**Project kick-off: needle placement biopsy robot**

Radiologists who take biopsies under CT aim the needle by eye and scan again after each correction. We want a robot that holds and aims a needle guide over the patient. The physician pushes the needle in by hand. Coarse setting may be manual; final aiming is powered. We expect to build 20 a year.

Targets:
- Shift the guide parallel to itself over a 35 x 35 mm field, crossing it in 7 s. Tilt it 25° any way from the field's middle.
- Accept an 18 gauge needle, 110 mm long, with at least 45 mm reaching beyond the guide. Its tip stays within 2 mm of the planned line with 10 N from a hand on the guide.
- Keep the aim with power off.
- Fit CT tables 500 mm wide and 30 to 40 mm thick, with square edges and no holes.
- Keep everything fixed to the table 300 mm from the needle. Leave the patient 370 mm of width at the table and 270 mm of height in the middle.
- Allow 120 mm of adjustment along the table without releasing it from the table.
- Within 250 mm of the needle, the powered housing is at most 120 mm wide and 70 mm high.
- Weigh at most 15 kg. No hand force above 60 N.
- Parts beside the needle come off without tools and survive steam at 134 °C. The rest is draped. What lies in the scan should hardly show.

A separate control cabinet supplies 12 V and 8 W for motion. Overtravel, a broken wire or a lost supply must stop the motors.

We have the usual reach of a medical equipment maker: machining, grinding, sheet metal, casting, moulding, printing, composites and electronics suppliers, and catalogue motion parts.

---

**What 10 N and a long needle ask**

1. **Work back from the tip.** I hold the guide at two points 31 mm apart. Its head ends 53 mm above the lower point, so 10 N there puts 10 x 53 / 31 = 17 N on the upper point and 7 N on the lower. The tip reaches 54 mm below the lower point. An error at both points can therefore grow 4.5 times: (31 + 54 + 54) / 31. The 2 mm limit leaves about 0.45 mm per point, so the drives need to be free of play.

**Aiming without motors at the needle**

2. **Two stacked X-Y modules, each moving one finger.** Equal moves shift the guide; unequal moves tilt it. A single X-Y stage with a tilting head would need 10 N x 53 mm = 0.53 N m beside the needle. That is 28 times the 19 mN m of a 10 mm gear motor, and its metal would lie in the scan. With two modules, 25° needs only 31 x tan 25° = 14.5 mm, and I give each axis ±20 mm.

3. **Flat modules, 100 x 150 x 30 mm.** The height adds up as floor 3, guide 6, cross slide 3.5, guide 6, ram deck 6.8 and screw head 2. That is 27.3 mm under a lid at 28.5. Size 5 profile rails carry both directions. The upper finger's 17 N acts 217 mm ahead of the ram's carriages, which stand 26 mm apart on two rails: 17 x 217 / 26 / 2 = 71 N each from this moment, against 300 N. The carriages' threads are only 1.5 mm deep, so screws enter 1.2 mm.

4. **One drive unit for all four axes.** The motor lies beside a preloaded 4 x 1 ball screw.
   - Speed: 450 rpm x 36 / 40 x 1 mm = 6.7 mm/s.
   - Force: 19 mN m x 40 / 36 x 2π / 1 mm x 0.75 = 100 N, limited by the controller to 40 N. The guide asks 17 N plus friction.
   - The fixed bearing pair is rated at 180 N static.
   - A plain nut with 0.1 mm of play on each axis could cost 0.45 mm at the tip. The gear is split and sprung for the same reason.

**A guide that comes off and goes back in place**

5. **Taper, clocking pin and bayonet on each finger.** A 7:24 taper seats without play and releases by hand. A slit pin 14 mm away stops rotation. A 35 N spring holds the taper home; a push and a quarter turn free it. Both fingers can come off with the guide still between them.

6. **Fingers of 7075, forks and tube of phenolic laminate.** A finger 12 x 6 mm and 83 mm long bends 10 x 83³ / (3 x 71,700 x 216) = 0.12 mm under 10 N. Carbon laminate would shade the image less. Aluminium mills in one piece with its tenon, and only the laminate forks reach the guide.

7. **Two 9 mm PPSU balls in acetal cups.** One cup is a screw seated on its head, which fixes the ball's place. The other is sprung with about 20 N, against 17 N from the side. Steel here would show in the scan, so the spring is titanium. In 0.7 mm wire, which would do in steel, it would press with only 11 N; 0.8 mm wire gives 44,000 x 0.8⁴ / (8 x 3.4³ x 2.5) = 22.9 N/mm, or 21 N when squeezed by 0.9 mm. The clip that keeps the sprung cup in and the screw that backs each fork's glue are PEEK. The lower ball is glued to the tube; the upper slides, because the distance grows from 31 to 36 mm at 30°.

**Holding the stack over the patient**

8. **A bridge with two arms.** A post at the table's edge would have to reach some 220 mm further sideways. Stack, arms and hand force come to about 51 N, so that adds 11 N m of twist. One central arm would carry 16 N x 0.32 m + 13 N x 0.1 m + 10 N x 0.52 m = 11.6 N m at its shoulder, close to all that the joint holds. Two arms weigh 25 N but share the load, about 6.4 N m each.

9. **One lever locks each arm.** Separate clamps on three joints would leave the stack loose while hands move between them. The lever draws two wedges together. They push a rod along each link onto a 16 mm ball and clamp the elbow.
   - 50 N x 68 mm on the lever gives an estimated 5.2 kN in the M8 bolt, or 142 MPa over 36.6 mm².
   - The rods carry an estimated 5.3 kN, or 187 MPa in 6 mm shafts. The balls should then hold 13 N m. Both are to be tested.
   - Rosettes with 56 teeth join the arms to bridge and stack.

10. **The bridge slides on two T-rails.** Its feet hook under the rail heads by 3.7 mm a side, because the stack overhangs the feet and would tip the bridge once the thumb screws are loose. Four claws grip the table and close the rail ends.

**Wires that move and faults that stop**

11. **Flat leads in a rolling loop.** Three leads 0.3 mm thick reach each cross slide in a loop of 18 mm radius. One braided cable runs from each module to the bridge. The two are keyed differently, so they can't be crossed.

12. **Absolute scales and fail-safe limits.** No homing run is needed with a patient below. Each limit board holds its line low while the slide is clear, so a tripped switch, a broken wire and a lost supply look alike. The cabinet must stop the drives at 30° of tilt; tube and forks clear each other to 35°.

**Making 20 a year**

No part earns a mould or die.
- Milled 6061: trays, slides, rams, links, carrier, feet, rails and claws. Pockets have corner radii for the cutter.
- Laser-cut: base plate, lids, window foils, deck and socket panel; the last two are then formed.
- Turned: studs, sleeves, spigots, bushes, balls and cups. Shoes and sleeves are hardened; wedges, of tempered bar, and shoes are ground.
- Bent or coiled wire: springs.
- Bought: rails, ball screws, gear motors, encoders, bearings, connectors, seals, screws and needles.

**Assembly and service**

1. Build the four drive units.
2. Fit X rails, X drive, boards and socket to each tray.
3. Build up the cross slide, plug in its leads while it is held over the tray's edge, then screw it down.
4. Add window foil, ram and lid.
5. Screw and dowel both modules to the carrier.
6. Fill each link from its far end and fit its ball joint, then join two links at the elbow with wedges and lever.
7. Screw rails to plate, slide on the bridge, then fit claws, top plate and arms.
8. Hang the stack, plug in the cables, fit fingers and guide, and calibrate.

To remove the bridge, lift off the top plate and arms first, then unscrew two claws.

**Check against the brief**

- Field 35 x 35 mm: met, 40 x 40. Crossing 35 mm takes 5.2 s: met.
- Tilt 25° from the middle: met, 30° allowed. Near the field's edge, outward tilt shrinks; the arms must then be reset.
- Needle 45 mm beyond the guide: met, 50 mm with the depth marker on. Deeper targets need a longer needle.
- Tip within 2 mm under 10 N: to be tested. Fingers and forks are estimated to yield 0.2 mm per 10 N, which gives about 1 mm at the tip; the arms add to that, and the tapers must stay seated under 17 N. Both have to be worked out before the test.
- Aim held with power off: to be tested. There is no brake, only gearhead friction. 17 N on a finger load it with up to 17 N x 1 mm / 2π x 36 / 40 = 2.4 mN m; if it slips, each motor needs a brake.
- Table: met, 28 to 44 mm thick and up to 507 mm wide.
- 300 mm from fixed parts: met in the working pose, about 350 mm at the tip with the bridge fully back and the needle tilted 30° toward it.
- Patient's room: met, 409 mm between the feet and 300 mm high. The upper corners are cut at 45°.
- Adjustment 120 mm: met, 134.
- Housing 120 x 70 mm: met, 100 x 61.
- Mass 15 kg: met by estimate. The main groups come to 12 kg; rails, claws and their screws add about 1.2.
- Hand force 60 N: met by estimate, 50 N on the lever, 40 N to push in a bayonet and 0.6 N m / 18 mm = 33 N on a wing screw, which then holds 0.6 x 17 = 10 N m against 8.
- Removal without tools: met, as fingers and guide together; parting them for cleaning takes a screwdriver. Steam: to be tested, above all on the laminate and the glued joints.
- Drape: open. Only its clip on the bridge is in the model; its cut and its fit round the moving rams must be designed.
- Hardly visible in the scan: missed in part. Screw and clip at each fork are PEEK, but the small spring is still metal: titanium shades the image less than steel, yet it shows. The aluminium fingers end 20 mm from the needle. This stays open: polymer springs and carbon laminate fingers must replace them, or the buyer must say what shadow is allowed. Before release, the forks must pass a trial scan and a load test after steam.
- 12 V, 8 W: motors rated 6 W together; input and current peaks to be tested. At 0.5 A each, the peaks could reach 4 x 12 x 0.5 = 24 W, so the cabinet must cap their sum at 8 W.
- Stop on faults: provided for, to be tested with the cabinet.

Other weak spots are the shallow carriage threads and the arm sleeves' notches, estimated at 580 MPa with 50 N on the lever. The sleeves are therefore hardened through, to a yield of 1300 MPa. For the threads, a safe tightening torque is still to be calculated.

design.py (build123d, millimetres) builds the pieces and their assembly, and ends with product, the parts list, where each made piece names the folder of its shop programs. Part 1 of 4:

FILE: design.py
"""Needle placement robot: two stacked X-Y modules aim a needle guide; two locking arms carry them from a bridge."""
from collections import defaultdict
from functools import cache
from math import acos, atan, cos, degrees, pi, radians, sin, sqrt, tan

from build123d import *


# ---- Pose -------------------------------------------------------------------------------------------------------
STACK_AT, STACK_TURN = (26.5, -446, 305.5), (-3.5, 7.5, 1)  # front lower edge of the lower module; heights count from the table's top
SLIDES = {"lower": (0, -16), "upper": (12, -9)}  # X to the right and Y forward, from mid-travel
SHOULDER_LEAN = {"left": 8, "right": 8}  # adapters forward of upright, in rosette teeth
WRIST_SPLAY = {"left": 4, "right": 2}  # adapters outward of straight back, in rosette teeth
ELBOW_SWING = {"left": -6.5, "right": -7.5}  # about the line from shoulder ball to wrist ball
LEVER_TURN = {"left": 28.5, "right": 94.5}  # from the forearm

# ---- Bridge -----------------------------------------------------------------------------------------------------
BASE_W, BASE_Y, BASE_T, BASE_R = 500, (-160, 190), 3, 10
BASE_RAIL_W, BASE_RAIL_T, BASE_RAIL_NECK, BASE_RAIL_HEAD, BASE_SCREW_PITCH = 28, 10, 20, 5, 105  # a T section, on which the bridge slides along the table
BASE_MID, BASE_TOP = sum(BASE_Y) / 2, BASE_T + BASE_RAIL_T
CLAW_W, CLAW_JAW, CLAW_BACK, CLAW_UNDER, CLAW_R, CLAW_SCREW_X = 20, (10, 12), (256, 270), -45, 5.5, 5.5  # for table tops 28 to 44 thick
TABLE_T, FOOT_SCREW, CLAMP_SCREW = 35, (6, 20, 24, 15, 5), (8, 30, 30, 18, 6)  # thumb screws: thread, length, head, height, disc
MARK_X, MARK_L, MARK_W, MARK_DEPTH, MARK_PITCH, MARK_COUNT = 196, 12, 0.2, 0.3, 15, 17  # position marks beside the rails
BRIDGE_W, BRIDGE_D, BRIDGE_BAND, BRIDGE_CORNER, BRIDGE_R = 474, 120, 24, 94, (54, 84)
BRIDGE_TOP = 327  # 300 clear above the base plate
DECK_T, ARCH_T = 3, 15
ARCH_TAP = {4: 10.5, 6: 15.5}  # depth of the threads for deck and feet
ARCH_Y = (ARCH_T / 2, BRIDGE_D - ARCH_T / 2)
LEG_X = (BRIDGE_W - BRIDGE_BAND - DECK_T) / 2
FOOT_W, FOOT_L, FOOT_H, FOOT_SLOT, FOOT_BORE, FOOT_SCREW_PITCH = 38, 176, 16, 3, 7, 150
FOOT_LIP, FOOT_PLAY = 4, 0.3  # lips under the rail's head hold the overhanging stack, also with the thumb screws out
FOOT_TOP = BASE_TOP + FOOT_H
DECK_END = FOOT_TOP + 2
DECK_SCREW_X, DECK_SCREW_SLOPE, DECK_SCREW_Z = 112, 30, (70, 180)
SPARE_KNOBS = (52, 72)  # two spare knob screws are parked down the right slope
CLIP_L, CLIP_W, CLIP_T, CLIP_ANGLE = 30, 12, 2, 30
PLATE_W, PLATE_T, KNOB_X = 160, 10, 25
PANEL_T, PANEL_TOP, PANEL_FOOT, PANEL_OUT, PANEL_R, PANEL_SOCKET_X, PANEL_SOCKET_Y = 2, 20, 10, 40, 2, 24, (40, 80)
HOLDER_X, HOLDER_Y, HOLDER_Z = 85, 27, 34  # rosette centre, from the top plate's upper face
HOLDER_BOSS_D, HOLDER_BOSS_T, HOLDER_WEB = 34, 17, (5, 12)
HOLDER_FOOT_X, HOLDER_FOOT_W, HOLDER_FOOT_T = (-44, -5), 46, 10.5
HOLDER_SCREWS = [(x, y) for x in (-37, -23.7) for y in (-15, 15)]

# ---- Arms -------------------------------------------------------------------------------------------------------
ROSETTE_TEETH, ROSETTE_R, ROSETTE_FLANK = 56, (8, 14), 60  # Hirth teeth of 60 degrees: 1 N m on the wing screw holds 17 N m against a load of 8
ROSETTE_TIP, ROSETTE_SEAM, ROSETTE_GAP, ROSETTE_RECESS = 0.35, 0.15, 0.8, 16.2  # from the pitch plane: tips, face, floor of the recess; its radius
ROSETTE_CREST = ROSETTE_R[1] * pi / ROSETTE_TEETH * tan(radians(ROSETTE_FLANK)) / 2
BUSH_D, BUSH_L, BUSH_FLANGE_D, BUSH_FLANGE_T = 12, 12, 15, 2.5
WING_D, WING_L, WING_FLATS, WING_COLLAR, WING_SHANK, WING_THREAD = 18, 25, 9, 5, 39, 17
ADAPTER_D, ADAPTER_T, ADAPTER_L, ADAPTER_TIP_D, ADAPTER_AXIS, ADAPTER_BORE = 36, 21, 72, 12.8, 7, 8.5
ADAPTER_SCREW_X, ADAPTER_SPOT_D = 40, 6.5  # a screw head on the cone's flat
BALL_D, BALL_FLAT, NECK_D, STUD_COLLAR_D, STUD_FLATS, STUD_NECK, STUD_SEAT, STUD_THREAD = 16, 7.7, 8, 12, 10, 14, 19, 13
LINK_L, HUB_D, HUB_T, HUB_BORE, HUB_EDGE, LINK_TIP_D = 126, 28, 20, 16, 1.5, 15.5
SLEEVE_D, SLEEVE_REAR_D, SLEEVE_Z, SLEEVE_CONE, SLEEVE_MOUTH, SLEEVE_THREAD, SLEEVE_FLARE = 24, 21, (-34, 7), -14, 14.6, 18, 35
NOTCH_W, NOTCH_END, CONE_SWING, NOTCH_SWING = 8.4, -1, 35, 95  # the stud swings 35 all round, and 95 in the notch
COLLAR_T, COLLAR_THREAD_L, COLLAR_PIN_Z = 5, 10, -1.9
LINK_END = LINK_L + SLEEVE_Z[0] - COLLAR_T
LINK_SECTIONS = [(0, HUB_D, -HUB_T / 2, HUB_T / 2, HUB_EDGE), (HUB_D / 2, HUB_D - 2, -HUB_T / 2, HUB_T / 2, 2.5),  # x, width, low, high, corner
                 (LINK_END, LINK_TIP_D, -LINK_TIP_D / 2, LINK_TIP_D / 2, LINK_TIP_D / 2 - 0.1)]
ADAPTER_SECTIONS = [(0, ADAPTER_D, -ADAPTER_T, -ROSETTE_SEAM, 1), (ADAPTER_D / 2, ADAPTER_D - 4, -ADAPTER_T, -ROSETTE_SEAM, 4),
                    (ADAPTER_L, ADAPTER_TIP_D, -ADAPTER_AXIS - ADAPTER_TIP_D / 2, ADAPTER_TIP_D / 2 - ADAPTER_AXIS, ADAPTER_TIP_D / 2 - 0.1)]
SPIGOT_D, SPIGOT_THREAD, SPIGOT_THREAD_L, SPIGOT_HEAD_D, SPIGOT_HEAD_T, SPIGOT_FLATS = 13.5, 12, 14, 16.6, 4, 14
SLEEVE_TAP, SLEEVE_CORE, ROOT_R = COLLAR_THREAD_L + 1, COLLAR_THREAD_L + SPIGOT_HEAD_T + 1.5, 0.5  # from the sleeve's rear; radius in loaded corners
ROD_D, CUP_Z, CUP_SEAT = 6, (-15, -5), -12
SHOE_D, SHOE_X, SHOE_SEAT, SHOE_RELIEF, SHOE_BORE = 9, (5.3, 40), 36, 1.6, 9.3  # a hardened shoe takes the ramp's thrust and pushes the rod
ROD_BUSH_D, ROD_BUSH_L, ROD_BUSH_X, SHOE_PLAY = 10.8, 30, 8.5, 0.04  # its solid bronze bush bears 4.4 kN of side thrust with 90 to 135 MPa at the edge
CUP_APEX = -BALL_D / 2 / cos(radians(31))
CUP_CONE = (6.5, CUP_APEX + 6.5 * tan(radians(31)))  # rim of the seat
# Ramps, bores, bolt and thrust bearing are packed with PTFE grease, which four O-rings shut in; balls and friction ring stay dry.
# 50 N on the lever give 5.2 kN in the bolt and, after friction, 5.3 kN in each rod: 13 N m at a ball and 15 N m at the elbow, against loads of 6.4 and 3.5 N m.
RAMP_X, RAMP_ANGLE, WEDGE_FLAT, WEDGE_END, WEDGE_BORE = 5.6, 30, 4.9, 4.4, 8.2  # the ramp meets the shoe below its axis, so that its thrust aims at the bush
WEDGE_LIFT, HUB_RECESS_D, HUB_RECESS = 1.5, 23.2, 2  # the lift gives a rod 0.85 of stroke, of which play and stretch take 0.35
WEDGE_R, WEDGE_UNDER = HUB_BORE / 2 - 0.03, HUB_RECESS - HUB_T / 2 - WEDGE_LIFT
RAMP_SLOPE = tan(radians(RAMP_ANGLE))
RAMP_TOP = (RAMP_X - WEDGE_FLAT) / RAMP_SLOPE
SEAL_CORD, SEAL_GROOVE, HUB_SEAL, LEVER_SEAL = 1, (1.4, 0.8), 14, 19.5  # O-rings: cord, width and depth from the bore of their grooves, and their bores
WEDGE_SEAL_Z, DISC_SEAL_Z = -6.6, 7  # the disc's seal keeps the grease from the friction ring
DISC_D, DISC_T, DISC_SPIGOT, DISC_BORE, LINING_T = 27, 4, 4, 12.8, 1
ELBOW_OFFSET = HUB_T + DISC_T + LINING_T
RETURN_D, RETURN_WIRE, RETURN_TURNS, RETURN_FREE = 12.4, 1.6, 5, 24  # 70 N part the wedges when the lever is undone
RETURN_FITTED = ELBOW_OFFSET - 2 * WEDGE_END
CAP_D, CAP_T, WEDGE_FLANGE_T, BOLT_END, BOLT_THREAD = 22.8, 4.5, 1.8, 50.5, 19  # cap and cup are as wide as a standard thrust bearing needs
RACE_D, RACE_BORE, RACE_T, CAGE_T = 21, 8.1, 1, 2  # needle thrust bearing AXK 0821 between two washers AS 0821
RACE_Z = ELBOW_OFFSET - WEDGE_UNDER + WEDGE_FLANGE_T
SHROUD_BORE, LEVER_FLANGE_T = RACE_D + 0.2, 2.6  # the bearing lies in a cup of the wedge, which the lever's flange closes
SHROUD_L = 2 * RACE_T + CAGE_T + LEVER_FLANGE_T
LEVER_Z = RACE_Z + 2 * RACE_T + CAGE_T
LEVER_HUB_D, LEVER_HUB_L, LEVER_ROOT, LEVER_RAKE, LEVER_SEAT = 18, 32.5, 25.5, 20, 7.5
HUB_HOLE_D, HUB_HOLE_DEPTH, HUB_HOLE_Z, HUB_HOLE_ANGLE = 2, 3, 14, 130  # a small blind hole, so far round from the rod
LEVER_L, LEVER_ROD_D, LEVER_BALL_D, LEVER_BALL_FLAT = 72, (6.5, 7.5), 17, 7.5
LEVER_SHANK, LEVER_THREAD, LEVER_HUB_TAP, LEVER_SPOT_D = 9, 7.5, 17, 7  # the bolt stands 10.2 in 13.9 of full thread, and both wedges' lift draws it 3 further
LEVER_ROD_TOP = LEVER_L - LEVER_SEAT - LEVER_BALL_FLAT

# ---- Carrier ----------------------------------------------------------------------------------------------------
CARRIER_W, CARRIER_D, CARRIER_Z, CARRIER_WEB, CARRIER_CHEEK, CARRIER_DROP, CARRIER_PORT = 84, 36, (-5, 59), 6, 8, 16, 20
TAB_X, TAB_Z, TAB_T, TAB_FLANGE_T, TAB_FLANGE_Z = 75, 11, 16, 6, (-16, 29)
TAB_SCREWS = [(y, z) for y in (-10, 10) for z in (-9, 23)]

# ---- Module: x across, y back from the front face, z up from the underside ----------------------------------------
MODULE_W, MODULE_L, MODULE_H, MODULE_R, MODULE_PITCH, LID_T = 100, 150, 30, 2, 31, 1.5
TRAY_H = MODULE_H - LID_T
WINDOW_W, WINDOW_Z, LID_SCREW_IN = 82, 12.7, 3.7
WALL, REAR_WALL, FLOOR, LEDGE_Z, LEDGE_W, TRACK_R, POCKET_R = 2, 6, 3, 8.5, 1, 12, 5.5
LID_SCREWS = [(s * (MODULE_W / 2 - LID_SCREW_IN), y) for s in (-1, 1) for y in (LID_SCREW_IN, MODULE_L - LID_SCREW_IN)]
REAR_Z, REAR_SCREW_X, REAR_DOWEL_X, REAR_DOWEL_SEAT, SOCKET_THREAD, SOCKET_DEPTH = 15, 26, 17, 5, 15, 10
HOUSING_D, HOUSING_L, HOUSING_BORE, HOUSING_TAP, HOUSING_FLATS = 19, 14, 11.5, 7, (17, 4)  # sets the socket back: its sleeved joints end inside the rear wall
GUARD_X, GUARD_Z, GUARD_T, DUCT_T, DUCT_Z, DUCT_R = (-14, 21, 36), (11, 24), 3.7, 2.9, 9, 6.5  # a duct on the rear wall keeps the cores from slide and screw
GUARD_SCREWS, GUARD_BORE = [(s * 10.5, 21) for s in (-1, 1)], 4  # x, z; depth of their counterbores
TRAVEL = 20
STRIP_T, STRIP_L, STRIP_GAP = 0.25, 144, 0.1
TRACK_PIN_R, TRACK_PIN_L = 9.4, 24  # a pin in each front corner keeps the strip in its track
TRACK_PINS = [(s * (MODULE_W / 2 - WALL - TRACK_R + TRACK_PIN_R * cos(pi / 4)), WALL + TRACK_R - TRACK_PIN_R * sin(pi / 4)) for s in (-1, 1)]
RAIL_W, RAIL_H, RAIL_WAIST, RAIL_PITCH, RAIL_HOLES, GUIDE_H = 5, 4, 4, 15, 6, 6  # miniature profile rail size 5
CARRIAGE_W, CARRIAGE_L, CARRIAGE_BLOCK, CARRIAGE_GAP, CARRIAGE_HOLES = 12, 16.9, 9, 1.2, 8
CARRIAGE_TAP = 1.5  # a size 5 carriage (SRS5M, MGN5C) has M2 threads this deep, and its screws stop short of their end
X_RAIL_L, X_RAIL_Y, X_CARRIAGE_X = 90, (52, 132.5), 14.6
Y_RAIL_L, Y_RAIL_X, Y_RAIL_MID, Y_CARRIAGE_Y = 85, 19.5, 87.5, 13
RAIL_SCREWS = [(k - (RAIL_HOLES - 1) / 2) * RAIL_PITCH for k in range(RAIL_HOLES)]
SHOULDER_H, SHOULDER_W, SHOULDER_L, SHOULDER_Y = 0.8, 2.5, 74, X_RAIL_Y[0] + RAIL_W / 2
CROSS_W, CROSS_Y, CROSS_T, TONGUE_W, TONGUE_Y = 52, (40, 139.5), 3.5, 8, 34
GEAR_NOTCH = (-10, 9, 129)  # left, right and front edge: the Y gears dip into the slide
CROSS_Z = FLOOR + GUIDE_H
CROSS_TOP = CROSS_Z + CROSS_T
PLINTH_W, PLINTH_FRONT, PLINTH_Z, RIB_X = 23, 45.4, 17.2, (-8, 1)  # plinth and rib square the blocks of the Y drive
LOOP_SLOT = (10.5, 113, 7, 10)  # x, y, width, length: the Y leads go down here, bedded in silicone
LEAD_LANE, LEAD_GROOVE = (-10, 11.5, 64), (4.2, 1.2)  # they are bonded in a groove that leads there: its left end, its corner; width, depth
LEDGE_GAP = (36, MODULE_W / 2 - WALL, 100, MODULE_L - REAR_WALL)  # the trunk lead passes the end of the rear rail here
DRIVE_SEAT, DRIVE_TROUGH, KEY_W, GEAR_WELL, GEAR_WELL_Z = 2.5, (-42, 31, 12.5, 33), 5.2, (-45.7, -39, 10, 33), 1
RAM_W, RAM_Z, RAM_Y = 38, (14, 28), (-TRAVEL - 0.5, 22.5, 66, 109)  # front face, which never leaves the strip's notch; end of the head; start and end of the deck
RAM_AXIS, RAM_SEAT = sum(RAM_Z) / 2, CROSS_TOP + GUIDE_H
RAM_DECK, TUNNEL_X, TUNNEL_Z = 25.3, (-12.8, 12.6), 23.2
RAM_SCREWS = [(s * Y_RAIL_X + h * CARRIAGE_HOLES / 2, Y_RAIL_MID + k * Y_CARRIAGE_Y) for s in (-1, 1) for k in (-1, 1) for h in (-1, 1)]
CROSS_SCREWS = [(s * X_CARRIAGE_X, y + h * CARRIAGE_HOLES / 2) for y in X_RAIL_Y for s in (-1, 1) for h in (-1, 1)]

# ---- Drive unit, alike on all four axes: x along the ball screw from its fixed shoulder
GEAR_MODULE, PINION_TEETH, GEAR_TEETH, BACKLASH = 0.3, 36, 40, 0.03
CENTRES = GEAR_MODULE * (PINION_TEETH + GEAR_TEETH) / 2
SCREW_D, SCREW_LEAD, SCREW_L, JOURNAL_D, JOURNAL_L, SCREW_END, END_FLOAT = 4, 1, 59, 3, 13.5, 16.1, 0.3
NUT_D, NUT_L, NUT_NOSE, NUT_PITCH, NUT_SEAT = 9, 8, 7, 0.75, 31
THRUST_D, THRUST_T, THRUST_FLANGE_D, THRUST_FLANGE_T, THRUST_RACE = 8, 3, 9.5, 0.7, 4.4  # the fixed pair, angular contact, back to back
BEARING_D, BEARING_T, BEARING_FLANGE_D, BEARING_FLANGE_T, BEARING_RACE = 6, 2, 7.2, 0.6, 3.9  # MF63, floating on the far journal
AXIS_H, BLOCK_T, BLOCK_HALF, BLOCK_SCREW, BLOCK_TAP, BRACKET_TOP, END_BLOCK_TOP = 5.2, 5, 8, 6, 4.4, 5, 4.2
SPACER_T = BLOCK_T - 2 * (THRUST_T - THRUST_FLANGE_T)  # the lock nut clamps inner rings and spacer solid, past the balls
NUT_BLOCK_HALF, TAIL_Z, TAIL_L, TAIL_SCREWS = 5.4, (-1, 2.5), 18, (10.5, 15.3)
MOTOR_D, GEARHEAD_L, MOTOR_L, ENCODER_L, MOTOR_PILOT, MOTOR_PILOT_L, MOTOR_SHAFT, MOTOR_SHAFT_L, MOTOR_PCD = 10, 13, 24, 7, 4, 1.5, 2, 12, 7.6
MOTOR_SCREWS = [(s * MOTOR_PCD / 2 * cos(pi / 4), s * MOTOR_PCD / 2 * sin(pi / 4)) for s in (-1, 1)]
GEAR_X, END_BLOCK_X = -BLOCK_T - 2 * THRUST_FLANGE_T, SCREW_L + BEARING_FLANGE_T
GEAR_HUB_D, GEAR_HUB_L, GEAR_FACE, GEAR_GAP, GEAR_JOURNAL, SET_SCREW_Z = 6.5, 3.8, 1.5, 0.6, 5, 2
PINION_HUB_D, PINION_HUB_L, PINION_FACE = 6, 3.6, 4
GEAR_L = GEAR_HUB_L + 2 * GEAR_FACE + GEAR_GAP + 0.05
SPRING_WIRE, SPRING_R, SPRING_ARC, SPRING_RUN, SPRING_BEND, SPRING_LEG, SPRING_HOLE = 0.4, 3.6, 270, 1, 0.8, 0.9, 0.8
NUT_MID = NUT_SEAT + BLOCK_T / 2
X_DRIVE_AT = (-30.5, 27, DRIVE_SEAT + AXIS_H)
Y_DRIVE_AT = (4.2, Y_RAIL_MID + NUT_MID, CROSS_TOP + AXIS_H)
BLOCK_X = (-THRUST_FLANGE_T - BLOCK_T / 2, END_BLOCK_X + BLOCK_T / 2)
BLOCK_SCREWS = [(x, s * BLOCK_SCREW) for x in BLOCK_X for s in (-1, 1)]
X_BLOCK_SCREWS = [(X_DRIVE_AT[0] + x, X_DRIVE_AT[1] + y) for x, y in BLOCK_SCREWS]
Y_BLOCK_SCREWS = [(Y_DRIVE_AT[0] + y, Y_DRIVE_AT[1] - x) for x, y in BLOCK_SCREWS]
X_TAIL_SCREWS = [(X_DRIVE_AT[0] + NUT_MID, X_DRIVE_AT[1] + t) for t in TAIL_SCREWS]
Y_TAIL_SCREWS = [(Y_DRIVE_AT[0] + t, Y_RAIL_MID) for t in TAIL_SCREWS]

# ---- Sensors and boards
HEAD_L, HEAD_W, HEAD_H, HEAD_SCREWS = 11, 9, 5.3, [(-3.6, -2.6), (3.6, 2.6)]
SCALE_L, SCALE_W, SCALE_T = 46, 5, 0.2
BOARD_T, BOSS_D, BOSS_H, MAGNET_D, MAGNET_T = 1, 5, 1, 3, 1
LIMIT_W, LIMIT_L, LIMIT_SCREW, LIMIT_BOSS_H, HALL_X, HALL_Y = 14, 11, (0, -2.4), 2, 3.9, 3
LIMIT_PADS = [(-5, y) for y in (-4.2, -2.1, 0)]
X_HEAD_AT, X_LIMIT_AT = (0, 102.5), (3, 87.5)
Y_HEAD_AT, Y_LIMIT_AT = (-7.3, 50.5), (4.6, 50.5)
X_LIMIT_SCREW = (X_LIMIT_AT[0] - LIMIT_SCREW[1], X_LIMIT_AT[1])
Y_LIMIT_SCREW = (Y_LIMIT_AT[0], Y_LIMIT_AT[1] + LIMIT_SCREW[1])
LIMIT_REACH = TRAVEL + 3.1  # south poles face the Hall switches, which trip beyond the travel's end and before the buffers
X_MAGNETS = [(X_LIMIT_AT[0] - HALL_Y + s * LIMIT_REACH, X_LIMIT_AT[1] + s * HALL_X) for s in (-1, 1)]
Y_MAGNETS = [(Y_LIMIT_AT[0] + s * HALL_X, Y_LIMIT_AT[1] + HALL_Y + s * LIMIT_REACH) for s in (-1, 1)]
BOARD_AT, BOARD_W, BOARD_L, BOARD_SCREWS = (26, 84.5), 24, 48, [(0, -19.5), (0, -3), (0, 20.5)]  # the last screw earths the tray
BOARD_PLUGS = {"Y limit": (-1, -19.4), "Y head": (-1, -10.5), "Y motor": (-1, -0.1), "X limit": (-1, 8.3), "X head": (-1, 17.2),  # edge, y
               "X motor": (1, -17.8), "power": (1, -8), "signals": (1, 9.5)}
LEAD_T, PAD_T, PAD_SQUEEZE = 0.3, 1.5, 0.3  # three flat leads, 3.5 wide, stand on edge in a clamp's slot, and a rubber pad presses them with about 40 N
CLAMP_L, CLAMP_Y, CLAMP_H, CLAMP_SLOT, CLAMP_SCREWS = 10, (-2.5, 6.3), 5.2, (3 * LEAD_T + PAD_T - PAD_SQUEEZE, 4), [(s * 2.5, 3.9) for s in (-1, 1)]
LOOP_AT, LOOP_R, LOOP_RUN, LOOP_Z = (-1, 95), 18, 11, FLOOR + GUIDE_H / 2  # the loop lies flat under the cross slide and rolls on a radius of 57 thicknesses
FLOOR_CLAMP_AT, SLIDE_CLAMP_AT = ((LOOP_AT[0], LOOP_AT[1] + s * LOOP_R) for s in (-1, 1))

# ---- Fingers and guide: y from the coupling's face, z from the ram's axis -------------------------------------------
COUPLING_T, COUPLING_GAP, SHANK_L, SHANK_H = 10.5, 0.2, 13, 7.6
TENON_L, TENON_W, TENON_T, TENON_R = 9, 9, 4.6, 1.6  # in a closed mortise
TAPER, TAPER_D, TAPER_L, TAPER_SHANK, TAPER_BUSH_D, TAPER_BUSH_L = 7 / 24, 9, 14.5, 6, 11, 15
COUPLING_PIN_X, COUPLING_PIN_D, COUPLING_PIN_L, COUPLING_PIN_SEAT, PIN_BUSH_D, PIN_BUSH_L = 14, 5, 11, 8, 7, 12  # a slit pin in a bronze bush clocks it
PIN_STEM_D, PIN_LAND_D, PIN_LAND, PIN_FLATS, PIN_SLIT, PIN_ROOT = 4.8, 5.06, (8.3, 9.7), 4, 1, 0.5  # each half presses on the bush with 44 N; 10 N at the ball put 38 N on the pin
PIN_LAND_W = 1.6  # the land is relieved to two narrow crowns, as on a diamond pin
BAYONET_X, BAYONET_HEAD_D, BAYONET_HEAD_T, BAYONET_D, BAYONET_SINK = -13, 9, 6.5, 4, 0.5
FLUTE_COUNT, FLUTE_D, FLUTE_DEPTH, FLUTE_L = 12, 2, 0.4, 5  # finger and thumb grip the head from above and below
BAYONET_WALL, BAYONET_PIN, BAYONET_PIN_L, BAYONET_ROOM, KEYHOLE = 2, 1.5, 6, 3, (8, 1.8)
KEYHOLE_LEAD, PARK_DEPTH, CHAMBER_END, BAYONET_OPEN = 0.4, 0.5, -0.5, 93  # the pin stops in line with the keyhole, and rests so in a groove while the finger is off
BAYONET_PUSH, DETENT_D, DETENT_DEPTH = 0.7, 1.6, 0.4  # pushed in, the pin leaves its groove and can be turned to the keyhole
COIL_D, COIL_WIRE, COIL_TURNS, COIL_FITTED, COIL_FREE = 7.8, 1, 4, 8.5, 13.5
BAYONET_PIN_Z = BAYONET_SINK - COUPLING_T - COUPLING_GAP - BAYONET_WALL - BAYONET_PIN / 2 + DETENT_DEPTH
BAYONET_TIP = BAYONET_PIN_Z - 3
FINGER_W, FINGER_T, FINGER_SLOPE, FINGER_L, LAP_L = 12, 6, 38, 83, 12
LAP_BOSS_D, LAP_BOSS_H = 5, 1.2  # locates the fork on the finger
GUIDE_REACH, GUIDE_DROP, GUIDE_TILT = 98, 53, 35  # the tube clears forks and fingers to 35 degrees; the safety card allows 30
FORK_W, FORK_GAP, FORK_H, FORK_THROAT, FORK_FLARE = 16.8, 10.8, 7, 7.5, (14, 7)
PIVOT_HEAD_D, PIVOT_HEAD_T, PIVOT_SEAT_D, PIVOT_SLOT = 6.5, 2.4, 3.3, (1, 0.8)
PIVOT_THREAD, PIVOT_PITCH = 5, 0.5  # the left cup is a screw that seats on its head, and is the ball's datum
PLUNGER_BORE, PLUNGER_STEM, PLUNGER_PLAY, PLUNGER_BACK, PLUNGER_FLOOR = 4.4, 2, 0.03, 6.1, 0.6  # the right cup is a sprung plunger
PLUNGER_POST, PLUNGER_GIVE = 2.5, 0.2  # its post stops it after a third of what would let the ball out
FORK_BOSS = FORK_W / 2 + PIVOT_HEAD_T
CUP_COIL_D, CUP_COIL_WIRE, CUP_COIL_TURNS, CUP_COIL_FREE = 4.2, 0.8, 2.5, 5  # titanium: 21 N as fitted
CUP_COIL_FITTED = FORK_BOSS - PLUNGER_FLOOR - PLUNGER_BACK
E_CLIP, E_CLIP_Z = (1.5, 4, 0.4), FORK_BOSS + 0.3  # DIN 6799: groove, outside, thickness; it keeps the plunger in while the guide is out
GUIDE_BALL_D, TUBE_D, TUBE_BORE, TUBE_Z = 9, 4.5, 2.5, (-3.9, 49)
GUIDE_BALL_BORE = TUBE_D + 0.03  # reamed; tube and liner are fine-turned to size, and the tube's bore is reamed
GUIDE_BALL_END = sqrt((GUIDE_BALL_D / 2)**2 - (GUIDE_BALL_BORE / 2 + 0.3)**2)
INSERT_D, INSERT_BORE, INSERT_MOUTH, INSERT_SEAT = TUBE_BORE - 0.05, 1.35, 2, 2  # one liner for 18 gauge runs the whole tube
GRIP_D, GRIP_H, SKIRT_D, SKIRT_L = 7.5, 4.3, 6.5, 3.5
SKIRT_BORE, SKIRT_SLIT, FUNNEL_THROAT, FUNNEL_ANGLE = TUBE_D - 0.1, 1, 1.6, 60  # the slit skirt is a push fit on the tube: about 17 N draw it
FUNNEL_DEPTH = GRIP_H - INSERT_SEAT - 0.3
FUNNEL_MOUTH = FUNNEL_THROAT + 2 * FUNNEL_DEPTH * tan(radians(FUNNEL_ANGLE / 2))
NEEDLE_D, NEEDLE_L, NEEDLE_HUB_Z, MARKER_D, MARKER_L = 1.27, 110, 110, 6, 3

# ---- Cables: the outer ones from each module's plug to the bridge's socket panel ------------------------------------
BRAID_D, CORE_D, PLUG_L, COUPLER_L = 12, 7, 40, 20
CHANNELS = {"lower": "A", "upper": "B"}  # each module has its own keying from socket to cabinet, so the cables can't be crossed
KEY_ANGLE, KEY_NOSE = {"A": 30, "B": 60}, (9, -5.5)  # between a plug's two keys; diameter and end of the nose that bears them
CABLE_LOOPS = {
    "upper": [(-6, -213, 351), (-20, -208, 360), (-38, -205, 376), (-60, -211, 410), (-68, -203, 446), (-53, -131, 444), (-22, -36, 404), (7, 105, 352), (22, 152, 334)],
    "lower": [(-15, -187, 290), (-58, -151, 301), (-78, -112, 330), (-51, -65, 346), (-9, -35, 348), (11, 14, 354), (-2, 64, 361), (-53, 90, 364), (-95, 96, 362)]}
CABLE_NEAR = {"upper": 4, "lower": 3}  # so many points of a loop move with the modules
CABLE_TAILS = {
    "upper": [(2, 196, 304), (-48, 188, 298), (-95, 148, 307), (-142, 134, 304), (-200, 134, 260), (-247, 120, 222), (-261, 87, 175)],
    "lower": [(-160, 100, 354), (-225, 85, 325), (-257, 55, 255), (-261, 41, 185)]}
TRUNKS = {  # the socket's cores in two laced bundles: diameter and way
    "signals": (2.5, [(-2, 152, 14), (-1.2, 147, 13.6), (2, 143.6, 12), (6.5, 142.6, 9.2), (13, 142.6, 5.6), (21, 142.6, 4.3), (38, 142.5, 4.3), (44.4, 140.3, 4.3), (46.5, 134, 4.3), (46.5, 124, 4.3), (46.3, 106, 4.5), (44.5, 97, 5.8)]),
    "power": (1.8, [(-1, 152, 17.5), (0, 146.5, 17), (3.5, 143.2, 15), (9, 142.6, 11.5), (15, 142.6, 7.9), (22, 142.6, 6.6), (38, 142.5, 6.6), (44.4, 140.3, 6.6), (46.5, 134, 6.6), (46.7, 124, 6.8), (46.4, 106, 7.3), (46, 90, 7), (44.5, 79.5, 6.5)])}
X_MOTOR_WAY = [(30, 15.6, 6), (41, 24, 4.5), (46, 42, 4), (46, 52, 4), (45.5, 62, 5)]
Y_LIMIT_WAY = [(-0.8, 45.8, 20.6), (-2, 44.4, 19.4), (-5, 44.6, 15), (-10.5, 44.6, 13.2), (-12.6, 47.5, 13.2), (-12.6, 56, 13.2), (-11, 62, 13)]
PLUG_Z = 6.3

# ---- Standard parts -----------------------------------------------------------------------------------------------
PITCH = {1.6: 0.35, 2: 0.4, 2.5: 0.45, 3: 0.5, 4: 0.7, 5: 0.8, 6: 1, 8: 1.25}
CLEAR = {1.6: 1.8, 2: 2.4, 2.5: 2.9, 3: 3.4, 4: 4.5, 5: 5.5, 6: 6.6, 8: 9}
CAP_HEAD = {1.6: (3, 1.5), 2: (3.8, 1.5), 3: (5.5, 2.5), 4: (7, 3), 5: (8.5, 4), 6: (10, 5), 8: (13, 6)}  # ISO 4762: head, key
SINK_D, COUNTERBORE = {2: 4.5, 3: 6.8}, (3.2, 1.7)  # ISO 10642; diameter and depth for ISO 4762 M1.6
PAN_BORE, PAN_UNDER, PAN_OVER, PAN_CARRIAGE = 4.4, 1.7, 1.3, 1.7  # ISO 7045 M2: diameter, depth from below, from above and over a carriage; flat seats let rails and blocks float into line
DOWEL_TIGHT, DOWEL_SLIP, BEARING_SEAT, THRUST_SEAT = 2.98, 3.03, BEARING_D - 0.01, THRUST_D - 0.01  # reamed
LEAD_IN, SEAT_LEAD_IN = 0.3, 0.2  # the smaller where a thin flange or hub bears beside it
UP, DOWN, LEFT, RIGHT, FRONT, BACK = (0, 0, 1), (0, 0, -1), (-1, 0, 0), (1, 0, 0), (0, -1, 0), (0, 1, 0)
ON_FLOOR = (Align.CENTER, Align.CENTER, Align.MIN)


# ==== Features =======================================================================================================
def facing(at, out):
    """A place on a face, its z pointing out of the work."""
    return Plane(origin=at, z_dir=out).location


def level(points, z):
    return [(x, y, z) for x, y in points]


def block(x0, x1, y0, y1, z0, z1, mode=Mode.ADD):
    with Locations((x0, y0, z0)):
        Box(x1 - x0, y1 - y0, z1 - z0, align=Align.MIN, mode=mode)


def rounded(x0, x1, y0, y1, z, radius):
    """Sketch of a pocket or pad at height z."""
    with BuildSketch(Plane.XY.offset(z)) as sketch:
        with Locations(((x0 + x1) / 2, (y0 + y1) / 2)):
            RectangleRounded(x1 - x0, y1 - y0, radius)
    return sketch.sketch


def outline(plane, *points):
    """Sketch through points; a third figure is the radius of the arc that leads to that point."""
    with BuildSketch(plane) as sketch:
        with BuildLine():
            for a, b in zip(points, points[1:] + points[:1]):
                RadiusArc(a[:2], b[:2], b[2]) if len(b) > 2 else Line(a[:2], b[:2])
        make_face()
    return sketch.sketch


def half_section(*points):
    """Sketch of a turned piece: (radius, z)."""
    return outline(Plane.XZ, *points)


def holes(spots, out, d, depth):
    with Locations(*[facing(at, out) for at in spots]):
        Cylinder(d / 2, depth, align=(Align.CENTER, Align.CENTER, Align.MAX), mode=Mode.SUBTRACT)


def tapped(spots, out, d, depth, pitch=None):
    """Blind thread, with the core hole two pitches deeper."""
    pitch = pitch or PITCH[d]
    holes(spots, out, d, depth)
    holes(spots, out, d - pitch, depth + 2 * pitch)


def countersunk(spots, out, depth, d=2):
    """For ISO 10642."""
    holes(spots, out, CLEAR[d], depth)
    lead_in(spots, out, CLEAR[d], (SINK_D[d] - CLEAR[d]) / 2)


def counterbored(spots, out, depth, seat):
    """For ISO 7045 M2."""
    holes(spots, out, CLEAR[2], depth)
    holes(spots, out, PAN_BORE, seat)


def lead_in(spots, out, d, size=LEAD_IN):
    with Locations(*[facing(at, out) for at in spots]):
        Cone(d / 2, d / 2 + size, size, align=(Align.CENTER, Align.CENTER, Align.MAX), mode=Mode.SUBTRACT)


def flats(across, z0, z1):
    for side in (-1, 1):
        block(-20, 20, *sorted((side * across / 2, side * 20)), z0, z1, Mode.SUBTRACT)


def seal_groove(bore, z):
    """For an O-ring that runs in this bore."""
    width, depth = SEAL_GROOVE
    revolve(half_section((bore / 2 - depth, z - width / 2), (bore / 2, z - width / 2), (bore / 2, z + width / 2), (bore / 2 - depth, z + width / 2)), mode=Mode.SUBTRACT)


def hexagon_socket(z, key, depth):
    with BuildSketch(Plane.XY.offset(z)) as sketch:
        RegularPolygon(key / 2, 6, major_radius=False)
    extrude(sketch.sketch, amount=-depth, mode=Mode.SUBTRACT)


def male_thread(d, pitch, shoulder, tip, corner=0):
    """Points from the shoulder to the tip: relief with its corner radius, plain thread, chamfer."""
    way, root = (1 if tip > shoulder else -1), d / 2 - 0.7 * pitch
    start = shoulder + way * 2 * pitch
    rounded_relief = [(root + corner, shoulder), (root, shoulder + way * corner, way * corner), (root, start - way * corner), (root + corner, start, way * corner)]
    return [*(rounded_relief if corner else [(root, shoulder), (root, start)]), (d / 2, start), (d / 2, tip - way * 0.7 * pitch), (root, tip)]


@cache
def rosette(phase):
    """Ring of Hirth teeth about z = 0, standing on the floor ROSETTE_GAP below; a groove lies at the phase angle."""
    def corner(r, k):
        rise = ROSETTE_CREST * r / ROSETTE_R[1]
        angle = radians(phase) + k * pi / ROSETTE_TEETH
        return Vector(r * cos(angle), r * sin(angle), rise if k % 2 else -rise)

    reach, count = ROSETTE_R[1] + 1, 2 * ROSETTE_TEETH
    rim = [corner(reach, k) for k in range(count)]
    foot = [Vector(p.X, p.Y, -ROSETTE_GAP) for p in rim]
    faces = [Face(Wire.make_polygon([(0, 0, 0), rim[k - 1], rim[k]])) for k in range(count)]
    faces += [Face(Wire.make_polygon([foot[k - 1], foot[k], rim[k], rim[k - 1]])) for k in range(count)]
    with BuildPart() as ring:
        add(Solid(Shell([*faces, Face(Wire.make_polygon(foot))])))
        Cylinder(ROSETTE_R[1], 4, mode=Mode.INTERSECT)
        Cylinder(ROSETTE_R[0], 4, mode=Mode.SUBTRACT)
        split(bisect_by=Plane.XY.offset(ROSETTE_TIP), keep=Keep.BOTTOM)
    return ring.part


def serrate(plane, phase=0):
    """Sinks a rosette into the face just below this pitch plane."""
    holes([plane.origin], plane.z_dir, 2 * ROSETTE_RECESS, ROSETTE_GAP)
    add(rosette(phase).moved(plane.location))


def gear_outline(teeth, z):
    """Sketch of involute teeth, 20 degrees; a tooth lies on +x."""
    pitch_r = GEAR_MODULE * teeth / 2
    base, root, tip = pitch_r * cos(radians(20)), pitch_r - 1.25 * GEAR_MODULE, pitch_r + GEAR_MODULE
    involute = lambda r: tan(acos(min(base / r, 1))) - acos(min(base / r, 1))
    half = lambda r: (pi * GEAR_MODULE / 2 - BACKLASH) / (2 * pitch_r) + involute(pitch_r) - involute(r)
    with BuildSketch(Plane.XY.offset(z)) as sketch:
        with BuildLine():
            for k in range(teeth):
                spot = lambda r, side, step=k: (r * cos(a := 2 * pi * step / teeth + side * half(r)), r * sin(a))
                ThreePointArc(spot(root, -1), spot(pitch_r, -1), spot(tip, -1))
                ThreePointArc(spot(tip, -1), spot(tip, 0), spot(tip, 1))
                ThreePointArc(spot(tip, 1), spot(pitch_r, 1), spot(root, 1))
                Line(spot(root, 1), spot(root, -1, k + 1))
        make_face()
    return sketch.sketch


# ==== Bridge =========================================================================================================
def bridge_line(inset, bottom):
    """The bridge's contour, inset from its outside, from the right foot to the left: (x, z, arc radius)."""
    half, top, corner = BRIDGE_W / 2 - inset, BRIDGE_TOP - inset, BRIDGE_CORNER - inset * (2 - sqrt(2))
    (upper, lower), slant = (r - inset for r in BRIDGE_R), sqrt(0.5)
    a, b = lower * tan(pi / 8), upper * tan(pi / 8)
    right = [(half, bottom), (half, top - corner - a), (half - a * slant, top - corner + a * slant), (half - corner + b * slant, top - b * slant), (half - corner - b, top)]
    radii = [None, None, lower, None, upper, None, upper, None, lower, None]
    return [(x, z, r) for (x, z), r in zip(right + [(-x, z) for x, z in reversed(right)], radii)]


def bridge_band(outer, inner, bottom):
    out, back = bridge_line(outer, bottom), bridge_line(inner, bottom)
    return outline(Plane.XZ, *[(x, z, -r) if r else (x, z) for x, z, r in out], *[(-x, z, r) if r else (-x, z) for x, z, r in back])


def on_slope(side, down):
    """A point on the deck's slope, so far down from its upper corner, and the way out of it."""
    slant = sqrt(0.5)
    return Vector(side * (BRIDGE_W / 2 - BRIDGE_CORNER + down * slant), 0, BRIDGE_TOP - down * slant), Vector(side * slant, 0, slant)


DECK_SCREWS = [(Vector(s * BRIDGE_W / 2, 0, z), Vector(s, 0, 0)) for s in (-1, 1) for z in DECK_SCREW_Z]
DECK_SCREWS += [(Vector(s * DECK_SCREW_X, 0, BRIDGE_TOP), Vector(UP)) for s in (-1, 1)] + [on_slope(s, DECK_SCREW_SLOPE) for s in (-1, 1)]
CLIP_OUT = Vector(-sin(radians(CLIP_ANGLE)), 0, cos(radians(CLIP_ANGLE)))
CLIP_AT = Vector(-bridge_line(0, 0)[4][0], 0, BRIDGE_TOP - BRIDGE_R[0]) + CLIP_OUT * BRIDGE_R[0]
KNOB_HOLES = [(Vector(s * KNOB_X, 0, BRIDGE_TOP), Vector(UP)) for s in (-1, 1)] + [on_slope(1, down) for down in SPARE_KNOBS]
FOOT_SCREWS = [(s * LEG_X, BRIDGE_D / 2 + k * FOOT_SCREW_PITCH / 2) for s in (-1, 1) for k in (-1, 1)]
BASE_RAIL_SCREWS = [(0, k * BASE_SCREW_PITCH) for k in (-1.5, -0.5, 0.5, 1.5)]
BASE_SCREWS = [(s * LEG_X, BASE_MID + y) for s in (-1, 1) for _, y in BASE_RAIL_SCREWS]
CLAW_Y = (BASE_Y[1] - BASE_Y[0] - CLAW_W) / 2
MARKS = [(s * MARK_X, BASE_MID + (k - (MARK_COUNT - 1) / 2) * MARK_PITCH) for s in (-1, 1) for k in range(MARK_COUNT)]


@cache
def make_base_plate():
    with BuildPart() as plate:
        extrude(rounded(-BASE_W / 2, BASE_W / 2, *BASE_Y, 0, BASE_R), amount=BASE_T)
        countersunk(level(BASE_SCREWS, 0), DOWN, BASE_T, 3)
        with Locations(*level(MARKS, BASE_T)):
            Box(MARK_L, MARK_W, 2 * MARK_DEPTH, mode=Mode.SUBTRACT)
    return plate.part


@cache
def make_base_rail():
    """A foot of the bridge hooks under its head; the claw on each end is that foot's stop."""
    half = (BASE_Y[1] - BASE_Y[0]) / 2
    with BuildPart() as rail:
        extrude(rounded(-BASE_RAIL_W / 2, BASE_RAIL_W / 2, -half, half, 0, 2), amount=BASE_RAIL_T)
        for s in (-1, 1):
            block(*sorted((s * BASE_RAIL_NECK / 2, s * BASE_RAIL_W)), -half, half, 0, BASE_RAIL_T - BASE_RAIL_HEAD, Mode.SUBTRACT)
        holes(level(BASE_RAIL_SCREWS, 0), DOWN, 3, BASE_RAIL_T)
        holes([(s * CLAW_SCREW_X, k * CLAW_Y, 0) for s in (-1, 1) for k in (-1, 1)], DOWN, 5, BASE_RAIL_T)
    return rail.part


@cache
def make_table_claw():
    """It lies on a base rail, whose middle is x = 0, and reaches round the table's edge toward +x."""
    tip, (inside, outside), top, under = -BASE_RAIL_W / 2, (x - LEG_X for x in CLAW_BACK), BASE_TOP + CLAW_JAW[0], CLAW_UNDER - CLAW_JAW[1]
    with BuildPart() as claw:
        with BuildSketch(Plane.XZ):
            with Locations((tip, under)):
                Rectangle(outside - tip, top - under, align=Align.MIN)
            fillet(vertices().group_by(Axis.X)[-1], 2 * CLAW_R)
            with Locations((tip - 2 * CLAW_R, CLAW_UNDER)):
                RectangleRounded(inside - tip + 2 * CLAW_R, BASE_TOP - CLAW_UNDER, CLAW_R, align=Align.MIN, mode=Mode.SUBTRACT)
        extrude(amount=CLAW_W / 2, both=True)
        holes([(s * CLAW_SCREW_X, 0, top) for s in (-1, 1)], UP, CLEAR[5], CLAW_JAW[0])
        holes([(0, 0, under)], DOWN, 8, CLAW_JAW[1])
    return claw.part


@cache
def make_foot():
    """z = 0 is the rail's top. The thumb screws press on it, and draw the lips up against its head."""
    under = -BASE_RAIL_HEAD - FOOT_LIP
    with BuildPart() as foot:
        extrude(rounded(-FOOT_W / 2, FOOT_W / 2, -FOOT_L / 2, FOOT_L / 2, under, 3), amount=FOOT_H - under)
        for width, low in ((BASE_RAIL_NECK, under), (BASE_RAIL_W, -BASE_RAIL_HEAD)):  # T-slot
            block(-width / 2 - FOOT_PLAY, width / 2 + FOOT_PLAY, -FOOT_L / 2, FOOT_L / 2, low, FOOT_PLAY, Mode.SUBTRACT)
        seats = [(0, y - BRIDGE_D / 2) for y in ARCH_Y]
        with Locations(*level(seats, FOOT_H)):  # slots for the arches
            Box(FOOT_W, ARCH_T + 0.4, 2 * FOOT_SLOT, mode=Mode.SUBTRACT)
        holes(level(seats, 0), DOWN, CLEAR[6], FOOT_H)
        holes(level(seats, 0), DOWN, 11, FOOT_BORE)
        holes([(0, s * FOOT_SCREW_PITCH / 2, 0) for s in (-1, 1)], DOWN, FOOT_SCREW[0], FOOT_H)
    return foot.part


@cache
def make_arch():
    with BuildPart() as arch:
        extrude(bridge_band(DECK_T, BRIDGE_BAND, FOOT_TOP - FOOT_SLOT), amount=ARCH_T / 2, both=True)
        for at, out in DECK_SCREWS + [(CLIP_AT, CLIP_OUT)]:
            tapped([at - out * DECK_T], out, 4, ARCH_TAP[4])
        for at, out in KNOB_HOLES:
            holes([at - out * DECK_T], out, 6, BRIDGE_BAND - DECK_T)
        tapped([(s * LEG_X, 0, FOOT_TOP - FOOT_SLOT) for s in (-1, 1)], DOWN, 6, ARCH_TAP[6])
    return arch.part

@cache
def make_deck():
    with BuildPart() as deck:
        extrude(bridge_band(0, DECK_T, DECK_END), amount=BRIDGE_D, dir=BACK)
        for at, out in DECK_SCREWS + [(CLIP_AT, CLIP_OUT)]:
            holes([at + out + Vector(0, y, 0) for y in ARCH_Y], out, CLEAR[4], DECK_T + 2)
        for at, out in KNOB_HOLES:
            holes([at + Vector(0, y, 0) for y in ARCH_Y], out, CLEAR[6], DECK_T)
    return deck.part


@cache
def make_drape_clip():
    with BuildPart() as clip:
        extrude(rounded(-CLIP_L / 2, CLIP_L / 2, -CLIP_W / 2, CLIP_W / 2, 0, 3), amount=CLIP_T)
        holes([(0, 0, CLIP_T)], UP, CLEAR[4], CLIP_T)
    return clip.part


@cache
def make_socket_panel():
    """An angle on the left leg: x = 0 is the deck's face, z = 0 its screws."""
    r, t, top = PANEL_R, PANEL_T, PANEL_TOP
    with BuildPart() as panel:
        extrude(outline(Plane.XZ, (0, -PANEL_FOOT), (0, top - r - t), (-r - t, top, -r - t), (-PANEL_OUT, top), (-PANEL_OUT, top - t), (-r - t, top - t), (-t, top - r - t, r), (-t, -PANEL_FOOT)), amount=BRIDGE_D, dir=BACK)
        holes([(0, y, 0) for y in ARCH_Y], RIGHT, CLEAR[4], t)
        holes([(-PANEL_SOCKET_X, y, top) for y in PANEL_SOCKET_Y], UP, SOCKET_THREAD + 0.3, t)
    return panel.part


@cache
def make_top_plate():
    with BuildPart() as plate:
        extrude(rounded(-PLATE_W / 2, PLATE_W / 2, 0, BRIDGE_D, 0, 3), amount=PLATE_T)
        holes([(s * KNOB_X, y, PLATE_T) for s in (-1, 1) for y in ARCH_Y], UP, CLEAR[6], PLATE_T)
        holes([(s * (HOLDER_X + x), HOLDER_Y + y, PLATE_T) for s in (-1, 1) for x, y in HOLDER_SCREWS], UP, 8, PLATE_T)
    return plate.part


@cache
def make_holder():
    """The rosette lies on x = 0 and looks to +x; the foot stands on z = -HOLDER_Z."""
    with BuildPart() as holder:
        block(*HOLDER_FOOT_X, -HOLDER_FOOT_W / 2, HOLDER_FOOT_W / 2, -HOLDER_Z, HOLDER_FOOT_T - HOLDER_Z)
        block(-HOLDER_WEB[1], -HOLDER_WEB[0], -HOLDER_BOSS_D / 2, HOLDER_BOSS_D / 2, -HOLDER_Z, 0)
        with BuildSketch(Plane.YZ.offset(-HOLDER_BOSS_T)):
            Circle(HOLDER_BOSS_D / 2)
        extrude(amount=HOLDER_BOSS_T - ROSETTE_SEAM)
        serrate(Plane.YZ)
        holes([(0, 0, 0)], RIGHT, BUSH_D, HOLDER_BOSS_T)
        lead_in([(-HOLDER_BOSS_T, 0, 0)], LEFT, BUSH_D)
        holes(level(HOLDER_SCREWS, -HOLDER_Z), DOWN, CLEAR[8], HOLDER_FOOT_T)
    return holder.part


# ==== Arms ===========================================================================================================
def cross_section(x, width, low, high, radius):
    with BuildSketch(Plane.YZ.offset(x)) as sketch:
        with Locations((0, (low + high) / 2)):
            RectangleRounded(width, high - low, radius)
    return sketch.sketch


def taper(sections):
    """A round hub about z that runs out along +x through the sections."""
    sketches = [cross_section(*row) for row in sections]
    loft(sketches, ruled=True)
    revolve(split(sketches[0], Plane.XZ, keep=Keep.BOTTOM, mode=Mode.PRIVATE), Axis.Z, 180)


@cache
def make_adapter():
    """The rosette lies on z = 0 and looks up; the cone points along +x."""
    with BuildPart() as adapter:
        taper(ADAPTER_SECTIONS)
        serrate(Plane.XY, 180 / ROSETTE_TEETH)
        holes([(ADAPTER_SCREW_X, 0, 0)], UP, ADAPTER_SPOT_D, ROSETTE_GAP)
        tapped([(ADAPTER_SCREW_X, 0, -ROSETTE_GAP)], UP, 3, 7)
        holes([(0, 0, 0)], UP, ADAPTER_BORE, ADAPTER_T)
        tapped([(ADAPTER_L, 0, -ADAPTER_AXIS)], RIGHT, 8, STUD_THREAD + 2)
    return adapter.part


@cache
def make_wing_screw():
    r = WING_D / 2
    with BuildPart() as screw:
        revolve(half_section((0, WING_L), (r - 5, WING_L), (r, WING_L - 5, 5), (r, 0.5), (r - 0.5, 0), (4, 0), (4, 0.9 - WING_SHANK), (3.1, -WING_SHANK), (0, -WING_SHANK)))
        flats(WING_FLATS, WING_COLLAR, WING_L)
    return screw.part


@cache
def make_threaded_bush():
    r, flange = BUSH_D / 2 + 0.015, BUSH_FLANGE_D / 2
    with BuildPart() as bush:
        revolve(half_section((4, BUSH_FLANGE_T), (flange - 0.5, BUSH_FLANGE_T), (flange, BUSH_FLANGE_T - 0.5), (flange, 0), (r, 0), (r, 0.8 - BUSH_L), (r - 0.3, -BUSH_L), (4, -BUSH_L)))
    return bush.part


@cache
def make_ball_stud():
    """The ball's centre is the origin; the stud points along +z."""
    ball, neck, collar = BALL_D / 2, NECK_D / 2, STUD_COLLAR_D / 2
    with BuildPart() as stud:
        revolve(half_section((0, -BALL_FLAT), (sqrt(ball**2 - BALL_FLAT**2), -BALL_FLAT), (ball, 0, -ball), (neck, sqrt(ball**2 - neck**2), -ball), (neck, STUD_NECK - 1.5), (collar, STUD_NECK + 1), (collar, STUD_SEAT),
                             *male_thread(8, PITCH[8], STUD_SEAT, STUD_SEAT + STUD_THREAD, ROOT_R), (0, STUD_SEAT + STUD_THREAD)))
        flats(STUD_FLATS, STUD_NECK - 1, STUD_SEAT)
    return stud.part


@cache
def make_link():
    """The elbow's axis is z, and the other link lies above; the link runs along +x."""
    with BuildPart() as link:
        taper(LINK_SECTIONS)
        holes([(0, 0, HUB_T / 2)], UP, HUB_BORE, HUB_T)
        holes([(0, 0, -HUB_T / 2)], DOWN, HUB_RECESS_D, HUB_RECESS)
        lead_in([(0, 0, HUB_T / 2)], UP, HUB_BORE, 0.5)
        lead_in([(0, 0, HUB_RECESS - HUB_T / 2)], DOWN, HUB_BORE, 0.5)
        holes([(LINK_END, 0, 0)], RIGHT, SHOE_BORE, LINK_END)
        holes([(LINK_END, 0, 0)], RIGHT, ROD_BUSH_D, LINK_END - ROD_BUSH_X)
        holes([(LINK_END, 0, 0)], RIGHT, SPIGOT_THREAD - 1, LINK_END - ROD_BUSH_X - ROD_BUSH_L - 2)
        holes([(LINK_END, 0, 0)], RIGHT, SPIGOT_THREAD, SPIGOT_THREAD_L + 1.5)
    return link.part


@cache
def make_rod_bush():
    r, bore = ROD_BUSH_D / 2 + 0.015, (SHOE_D + SHOE_PLAY) / 2
    with BuildPart() as bush:
        revolve(half_section((bore, 0), (r - 0.2, 0), (r, 0.5), (r, ROD_BUSH_L), (bore + LEAD_IN, ROD_BUSH_L), (bore, ROD_BUSH_L - LEAD_IN)))
    return bush.part


@cache
def make_socket_sleeve():
    """The ball's centre is the origin; the link lies toward -z, and the notch on +x. It is hardened through, to a yield of 1300: the notch's root carries 580 MPa, and 1150 with twice the force on the lever."""
    (rear, front), r, seat, mouth = SLEEVE_Z, SLEEVE_D / 2, BALL_D / 2 + 0.02, SLEEVE_MOUTH / 2
    lip, core = sqrt(seat**2 - mouth**2), (SLEEVE_THREAD - 1) / 2
    flare = mouth + (front - lip) * tan(radians(SLEEVE_FLARE))
    with BuildPart() as sleeve:
        revolve(half_section((SLEEVE_THREAD / 2, rear), (SLEEVE_REAR_D / 2, rear), (r, SLEEVE_CONE), (r, front - 2), (r - 2, front, -2), (flare, front), (mouth, lip), (seat, 0, seat),
                             (seat, rear + SLEEVE_CORE), (core, rear + SLEEVE_CORE), (core, rear + SLEEVE_TAP), (SLEEVE_THREAD / 2, rear + SLEEVE_TAP)))
        with BuildSketch(Plane.YZ):
            with Locations((0, NOTCH_END + front)):
                SlotCenterToCenter(2 * front, NOTCH_W, rotation=90)
        extrude(amount=r, mode=Mode.SUBTRACT)
    return sleeve.part


@cache
def make_swivel_collar():
    """z = 0 meets the sleeve."""
    bore, r = SPIGOT_D / 2, SLEEVE_REAR_D / 2
    with BuildPart() as collar:
        revolve(half_section((bore, -COLLAR_T), (r - 2, -COLLAR_T), (r, 1.5 - COLLAR_T), (r, 0), *male_thread(SLEEVE_THREAD, 1, 0, COLLAR_THREAD_L), (bore + 0.3, COLLAR_THREAD_L), (bore, COLLAR_THREAD_L - 0.3)))
        for out in (BACK, FRONT):  # for a pin spanner
            holes([(0, out[1] * r, COLLAR_PIN_Z)], out, 2, 2)
    return collar.part


@cache
def make_link_spigot():
    """z = 0 meets the link's end."""
    journal, head, neck, bore = SPIGOT_D / 2 - 0.025, SPIGOT_HEAD_D / 2, COLLAR_T + COLLAR_THREAD_L + 0.1, ROD_D / 2 + 0.05
    with BuildPart() as spigot:
        revolve(half_section((bore, neck + SPIGOT_HEAD_T), (head - 0.4, neck + SPIGOT_HEAD_T), (head, neck + SPIGOT_HEAD_T - 0.4), (head, neck), (journal, neck), (journal, 0),
                             *male_thread(SPIGOT_THREAD, 1, 0, -SPIGOT_THREAD_L, ROOT_R), (bore, -SPIGOT_THREAD_L)))
        flats(SPIGOT_FLATS, neck + 1, neck + SPIGOT_HEAD_T)
    return spigot.part


@cache
def make_pressure_cup():
    """The ball's centre is the origin. Its seat is a cone of 118 degrees."""
    r, (back, face) = BALL_D / 2 - 0.02, CUP_Z
    with BuildPart() as cup:
        revolve(half_section((0, CUP_SEAT), (ROD_D / 2 + 0.05, CUP_SEAT), (ROD_D / 2 + 0.05, back), (r - 0.5, back), (r, back + 0.5), (r, face - 0.3), (r - 0.3, face), (CUP_CONE[0], face), CUP_CONE, (0, CUP_APEX)))
    return cup.part


def ramp_x(z):
    return RAMP_X - z * RAMP_SLOPE


@cache
def make_push_shoe():
    """Along +z from the elbow's axis; the bevel that meets the ramp lies toward -y, and a relief for the return spring toward +y."""
    r, (nose, back), seat = SHOE_D / 2, SHOE_X, ROD_D / 2 + 0.05
    with BuildPart() as shoe:
        revolve(half_section((0, nose), (r, nose), (r, back - LEAD_IN), (r - LEAD_IN, back), (seat + LEAD_IN, back), (seat, back - LEAD_IN), (seat, SHOE_SEAT + ROOT_R), (seat - ROOT_R, SHOE_SEAT, ROOT_R), (0, SHOE_SEAT)))
        extrude(outline(Plane.YZ, (-SHOE_D, ramp_x(-SHOE_D)), (-SHOE_D, ramp_x(r)), (r, ramp_x(r))), amount=SHOE_D, both=True, mode=Mode.SUBTRACT)
        extrude(outline(Plane.YZ, (SHOE_RELIEF, nose), (SHOE_RELIEF + r, nose), (SHOE_RELIEF + r, nose + r)), amount=SHOE_D, both=True, mode=Mode.SUBTRACT)
    return shoe.part


@cache
def make_push_rod():
    with BuildPart() as rod:
        with BuildSketch(Plane.YZ.offset(SHOE_SEAT)):
            Circle(ROD_D / 2)
        extrude(amount=LINK_L + CUP_SEAT - SHOE_SEAT)
        chamfer(rod.edges().filter_by(GeomType.CIRCLE), LEAD_IN)
    return rod.part


def wedge_body():
    """Points of the ground body that slides in a link's hub."""
    return [(WEDGE_R + ROOT_R, WEDGE_UNDER), (WEDGE_R, WEDGE_UNDER + ROOT_R, ROOT_R), (WEDGE_R, WEDGE_END - 0.5), (WEDGE_R - 0.5, WEDGE_END)]


def ramp():
    """Cuts the ramp, the flat above it and the seal's groove into that body."""
    low = -SHOE_BORE / 2
    extrude(outline(Plane.XZ, (ramp_x(low), low), (WEDGE_FLAT, RAMP_TOP), (WEDGE_FLAT, WEDGE_END), (HUB_BORE, WEDGE_END), (HUB_BORE, low)), amount=HUB_BORE, both=True, mode=Mode.SUBTRACT)
    seal_groove(HUB_BORE, WEDGE_SEAL_Z)


@cache
def make_wedge_bolt():
    under = WEDGE_UNDER
    with BuildPart() as bolt:
        revolve(half_section((0, under - CAP_T), (CAP_D / 2 - 0.8, under - CAP_T), (CAP_D / 2, under - CAP_T + 0.8), (CAP_D / 2, under), *wedge_body(),
                             (4 + ROOT_R, WEDGE_END), (4, WEDGE_END + ROOT_R, ROOT_R), (4, BOLT_END - 0.9), (3.1, BOLT_END), (0, BOLT_END)))
        ramp()
    return bolt.part


@cache
def make_wedge():
    """Its cup shrouds the thrust bearing."""
    floor, r, cup, bore = WEDGE_UNDER - WEDGE_FLANGE_T, CAP_D / 2, SHROUD_BORE / 2, WEDGE_BORE / 2
    rim = floor - SHROUD_L
    with BuildPart() as wedge:
        revolve(half_section((bore, floor), (cup, floor), (cup, rim + 0.5), (cup + LEAD_IN, rim), (r, rim), (r, WEDGE_UNDER), *wedge_body(), (bore, WEDGE_END)))
        ramp()
    return wedge.part
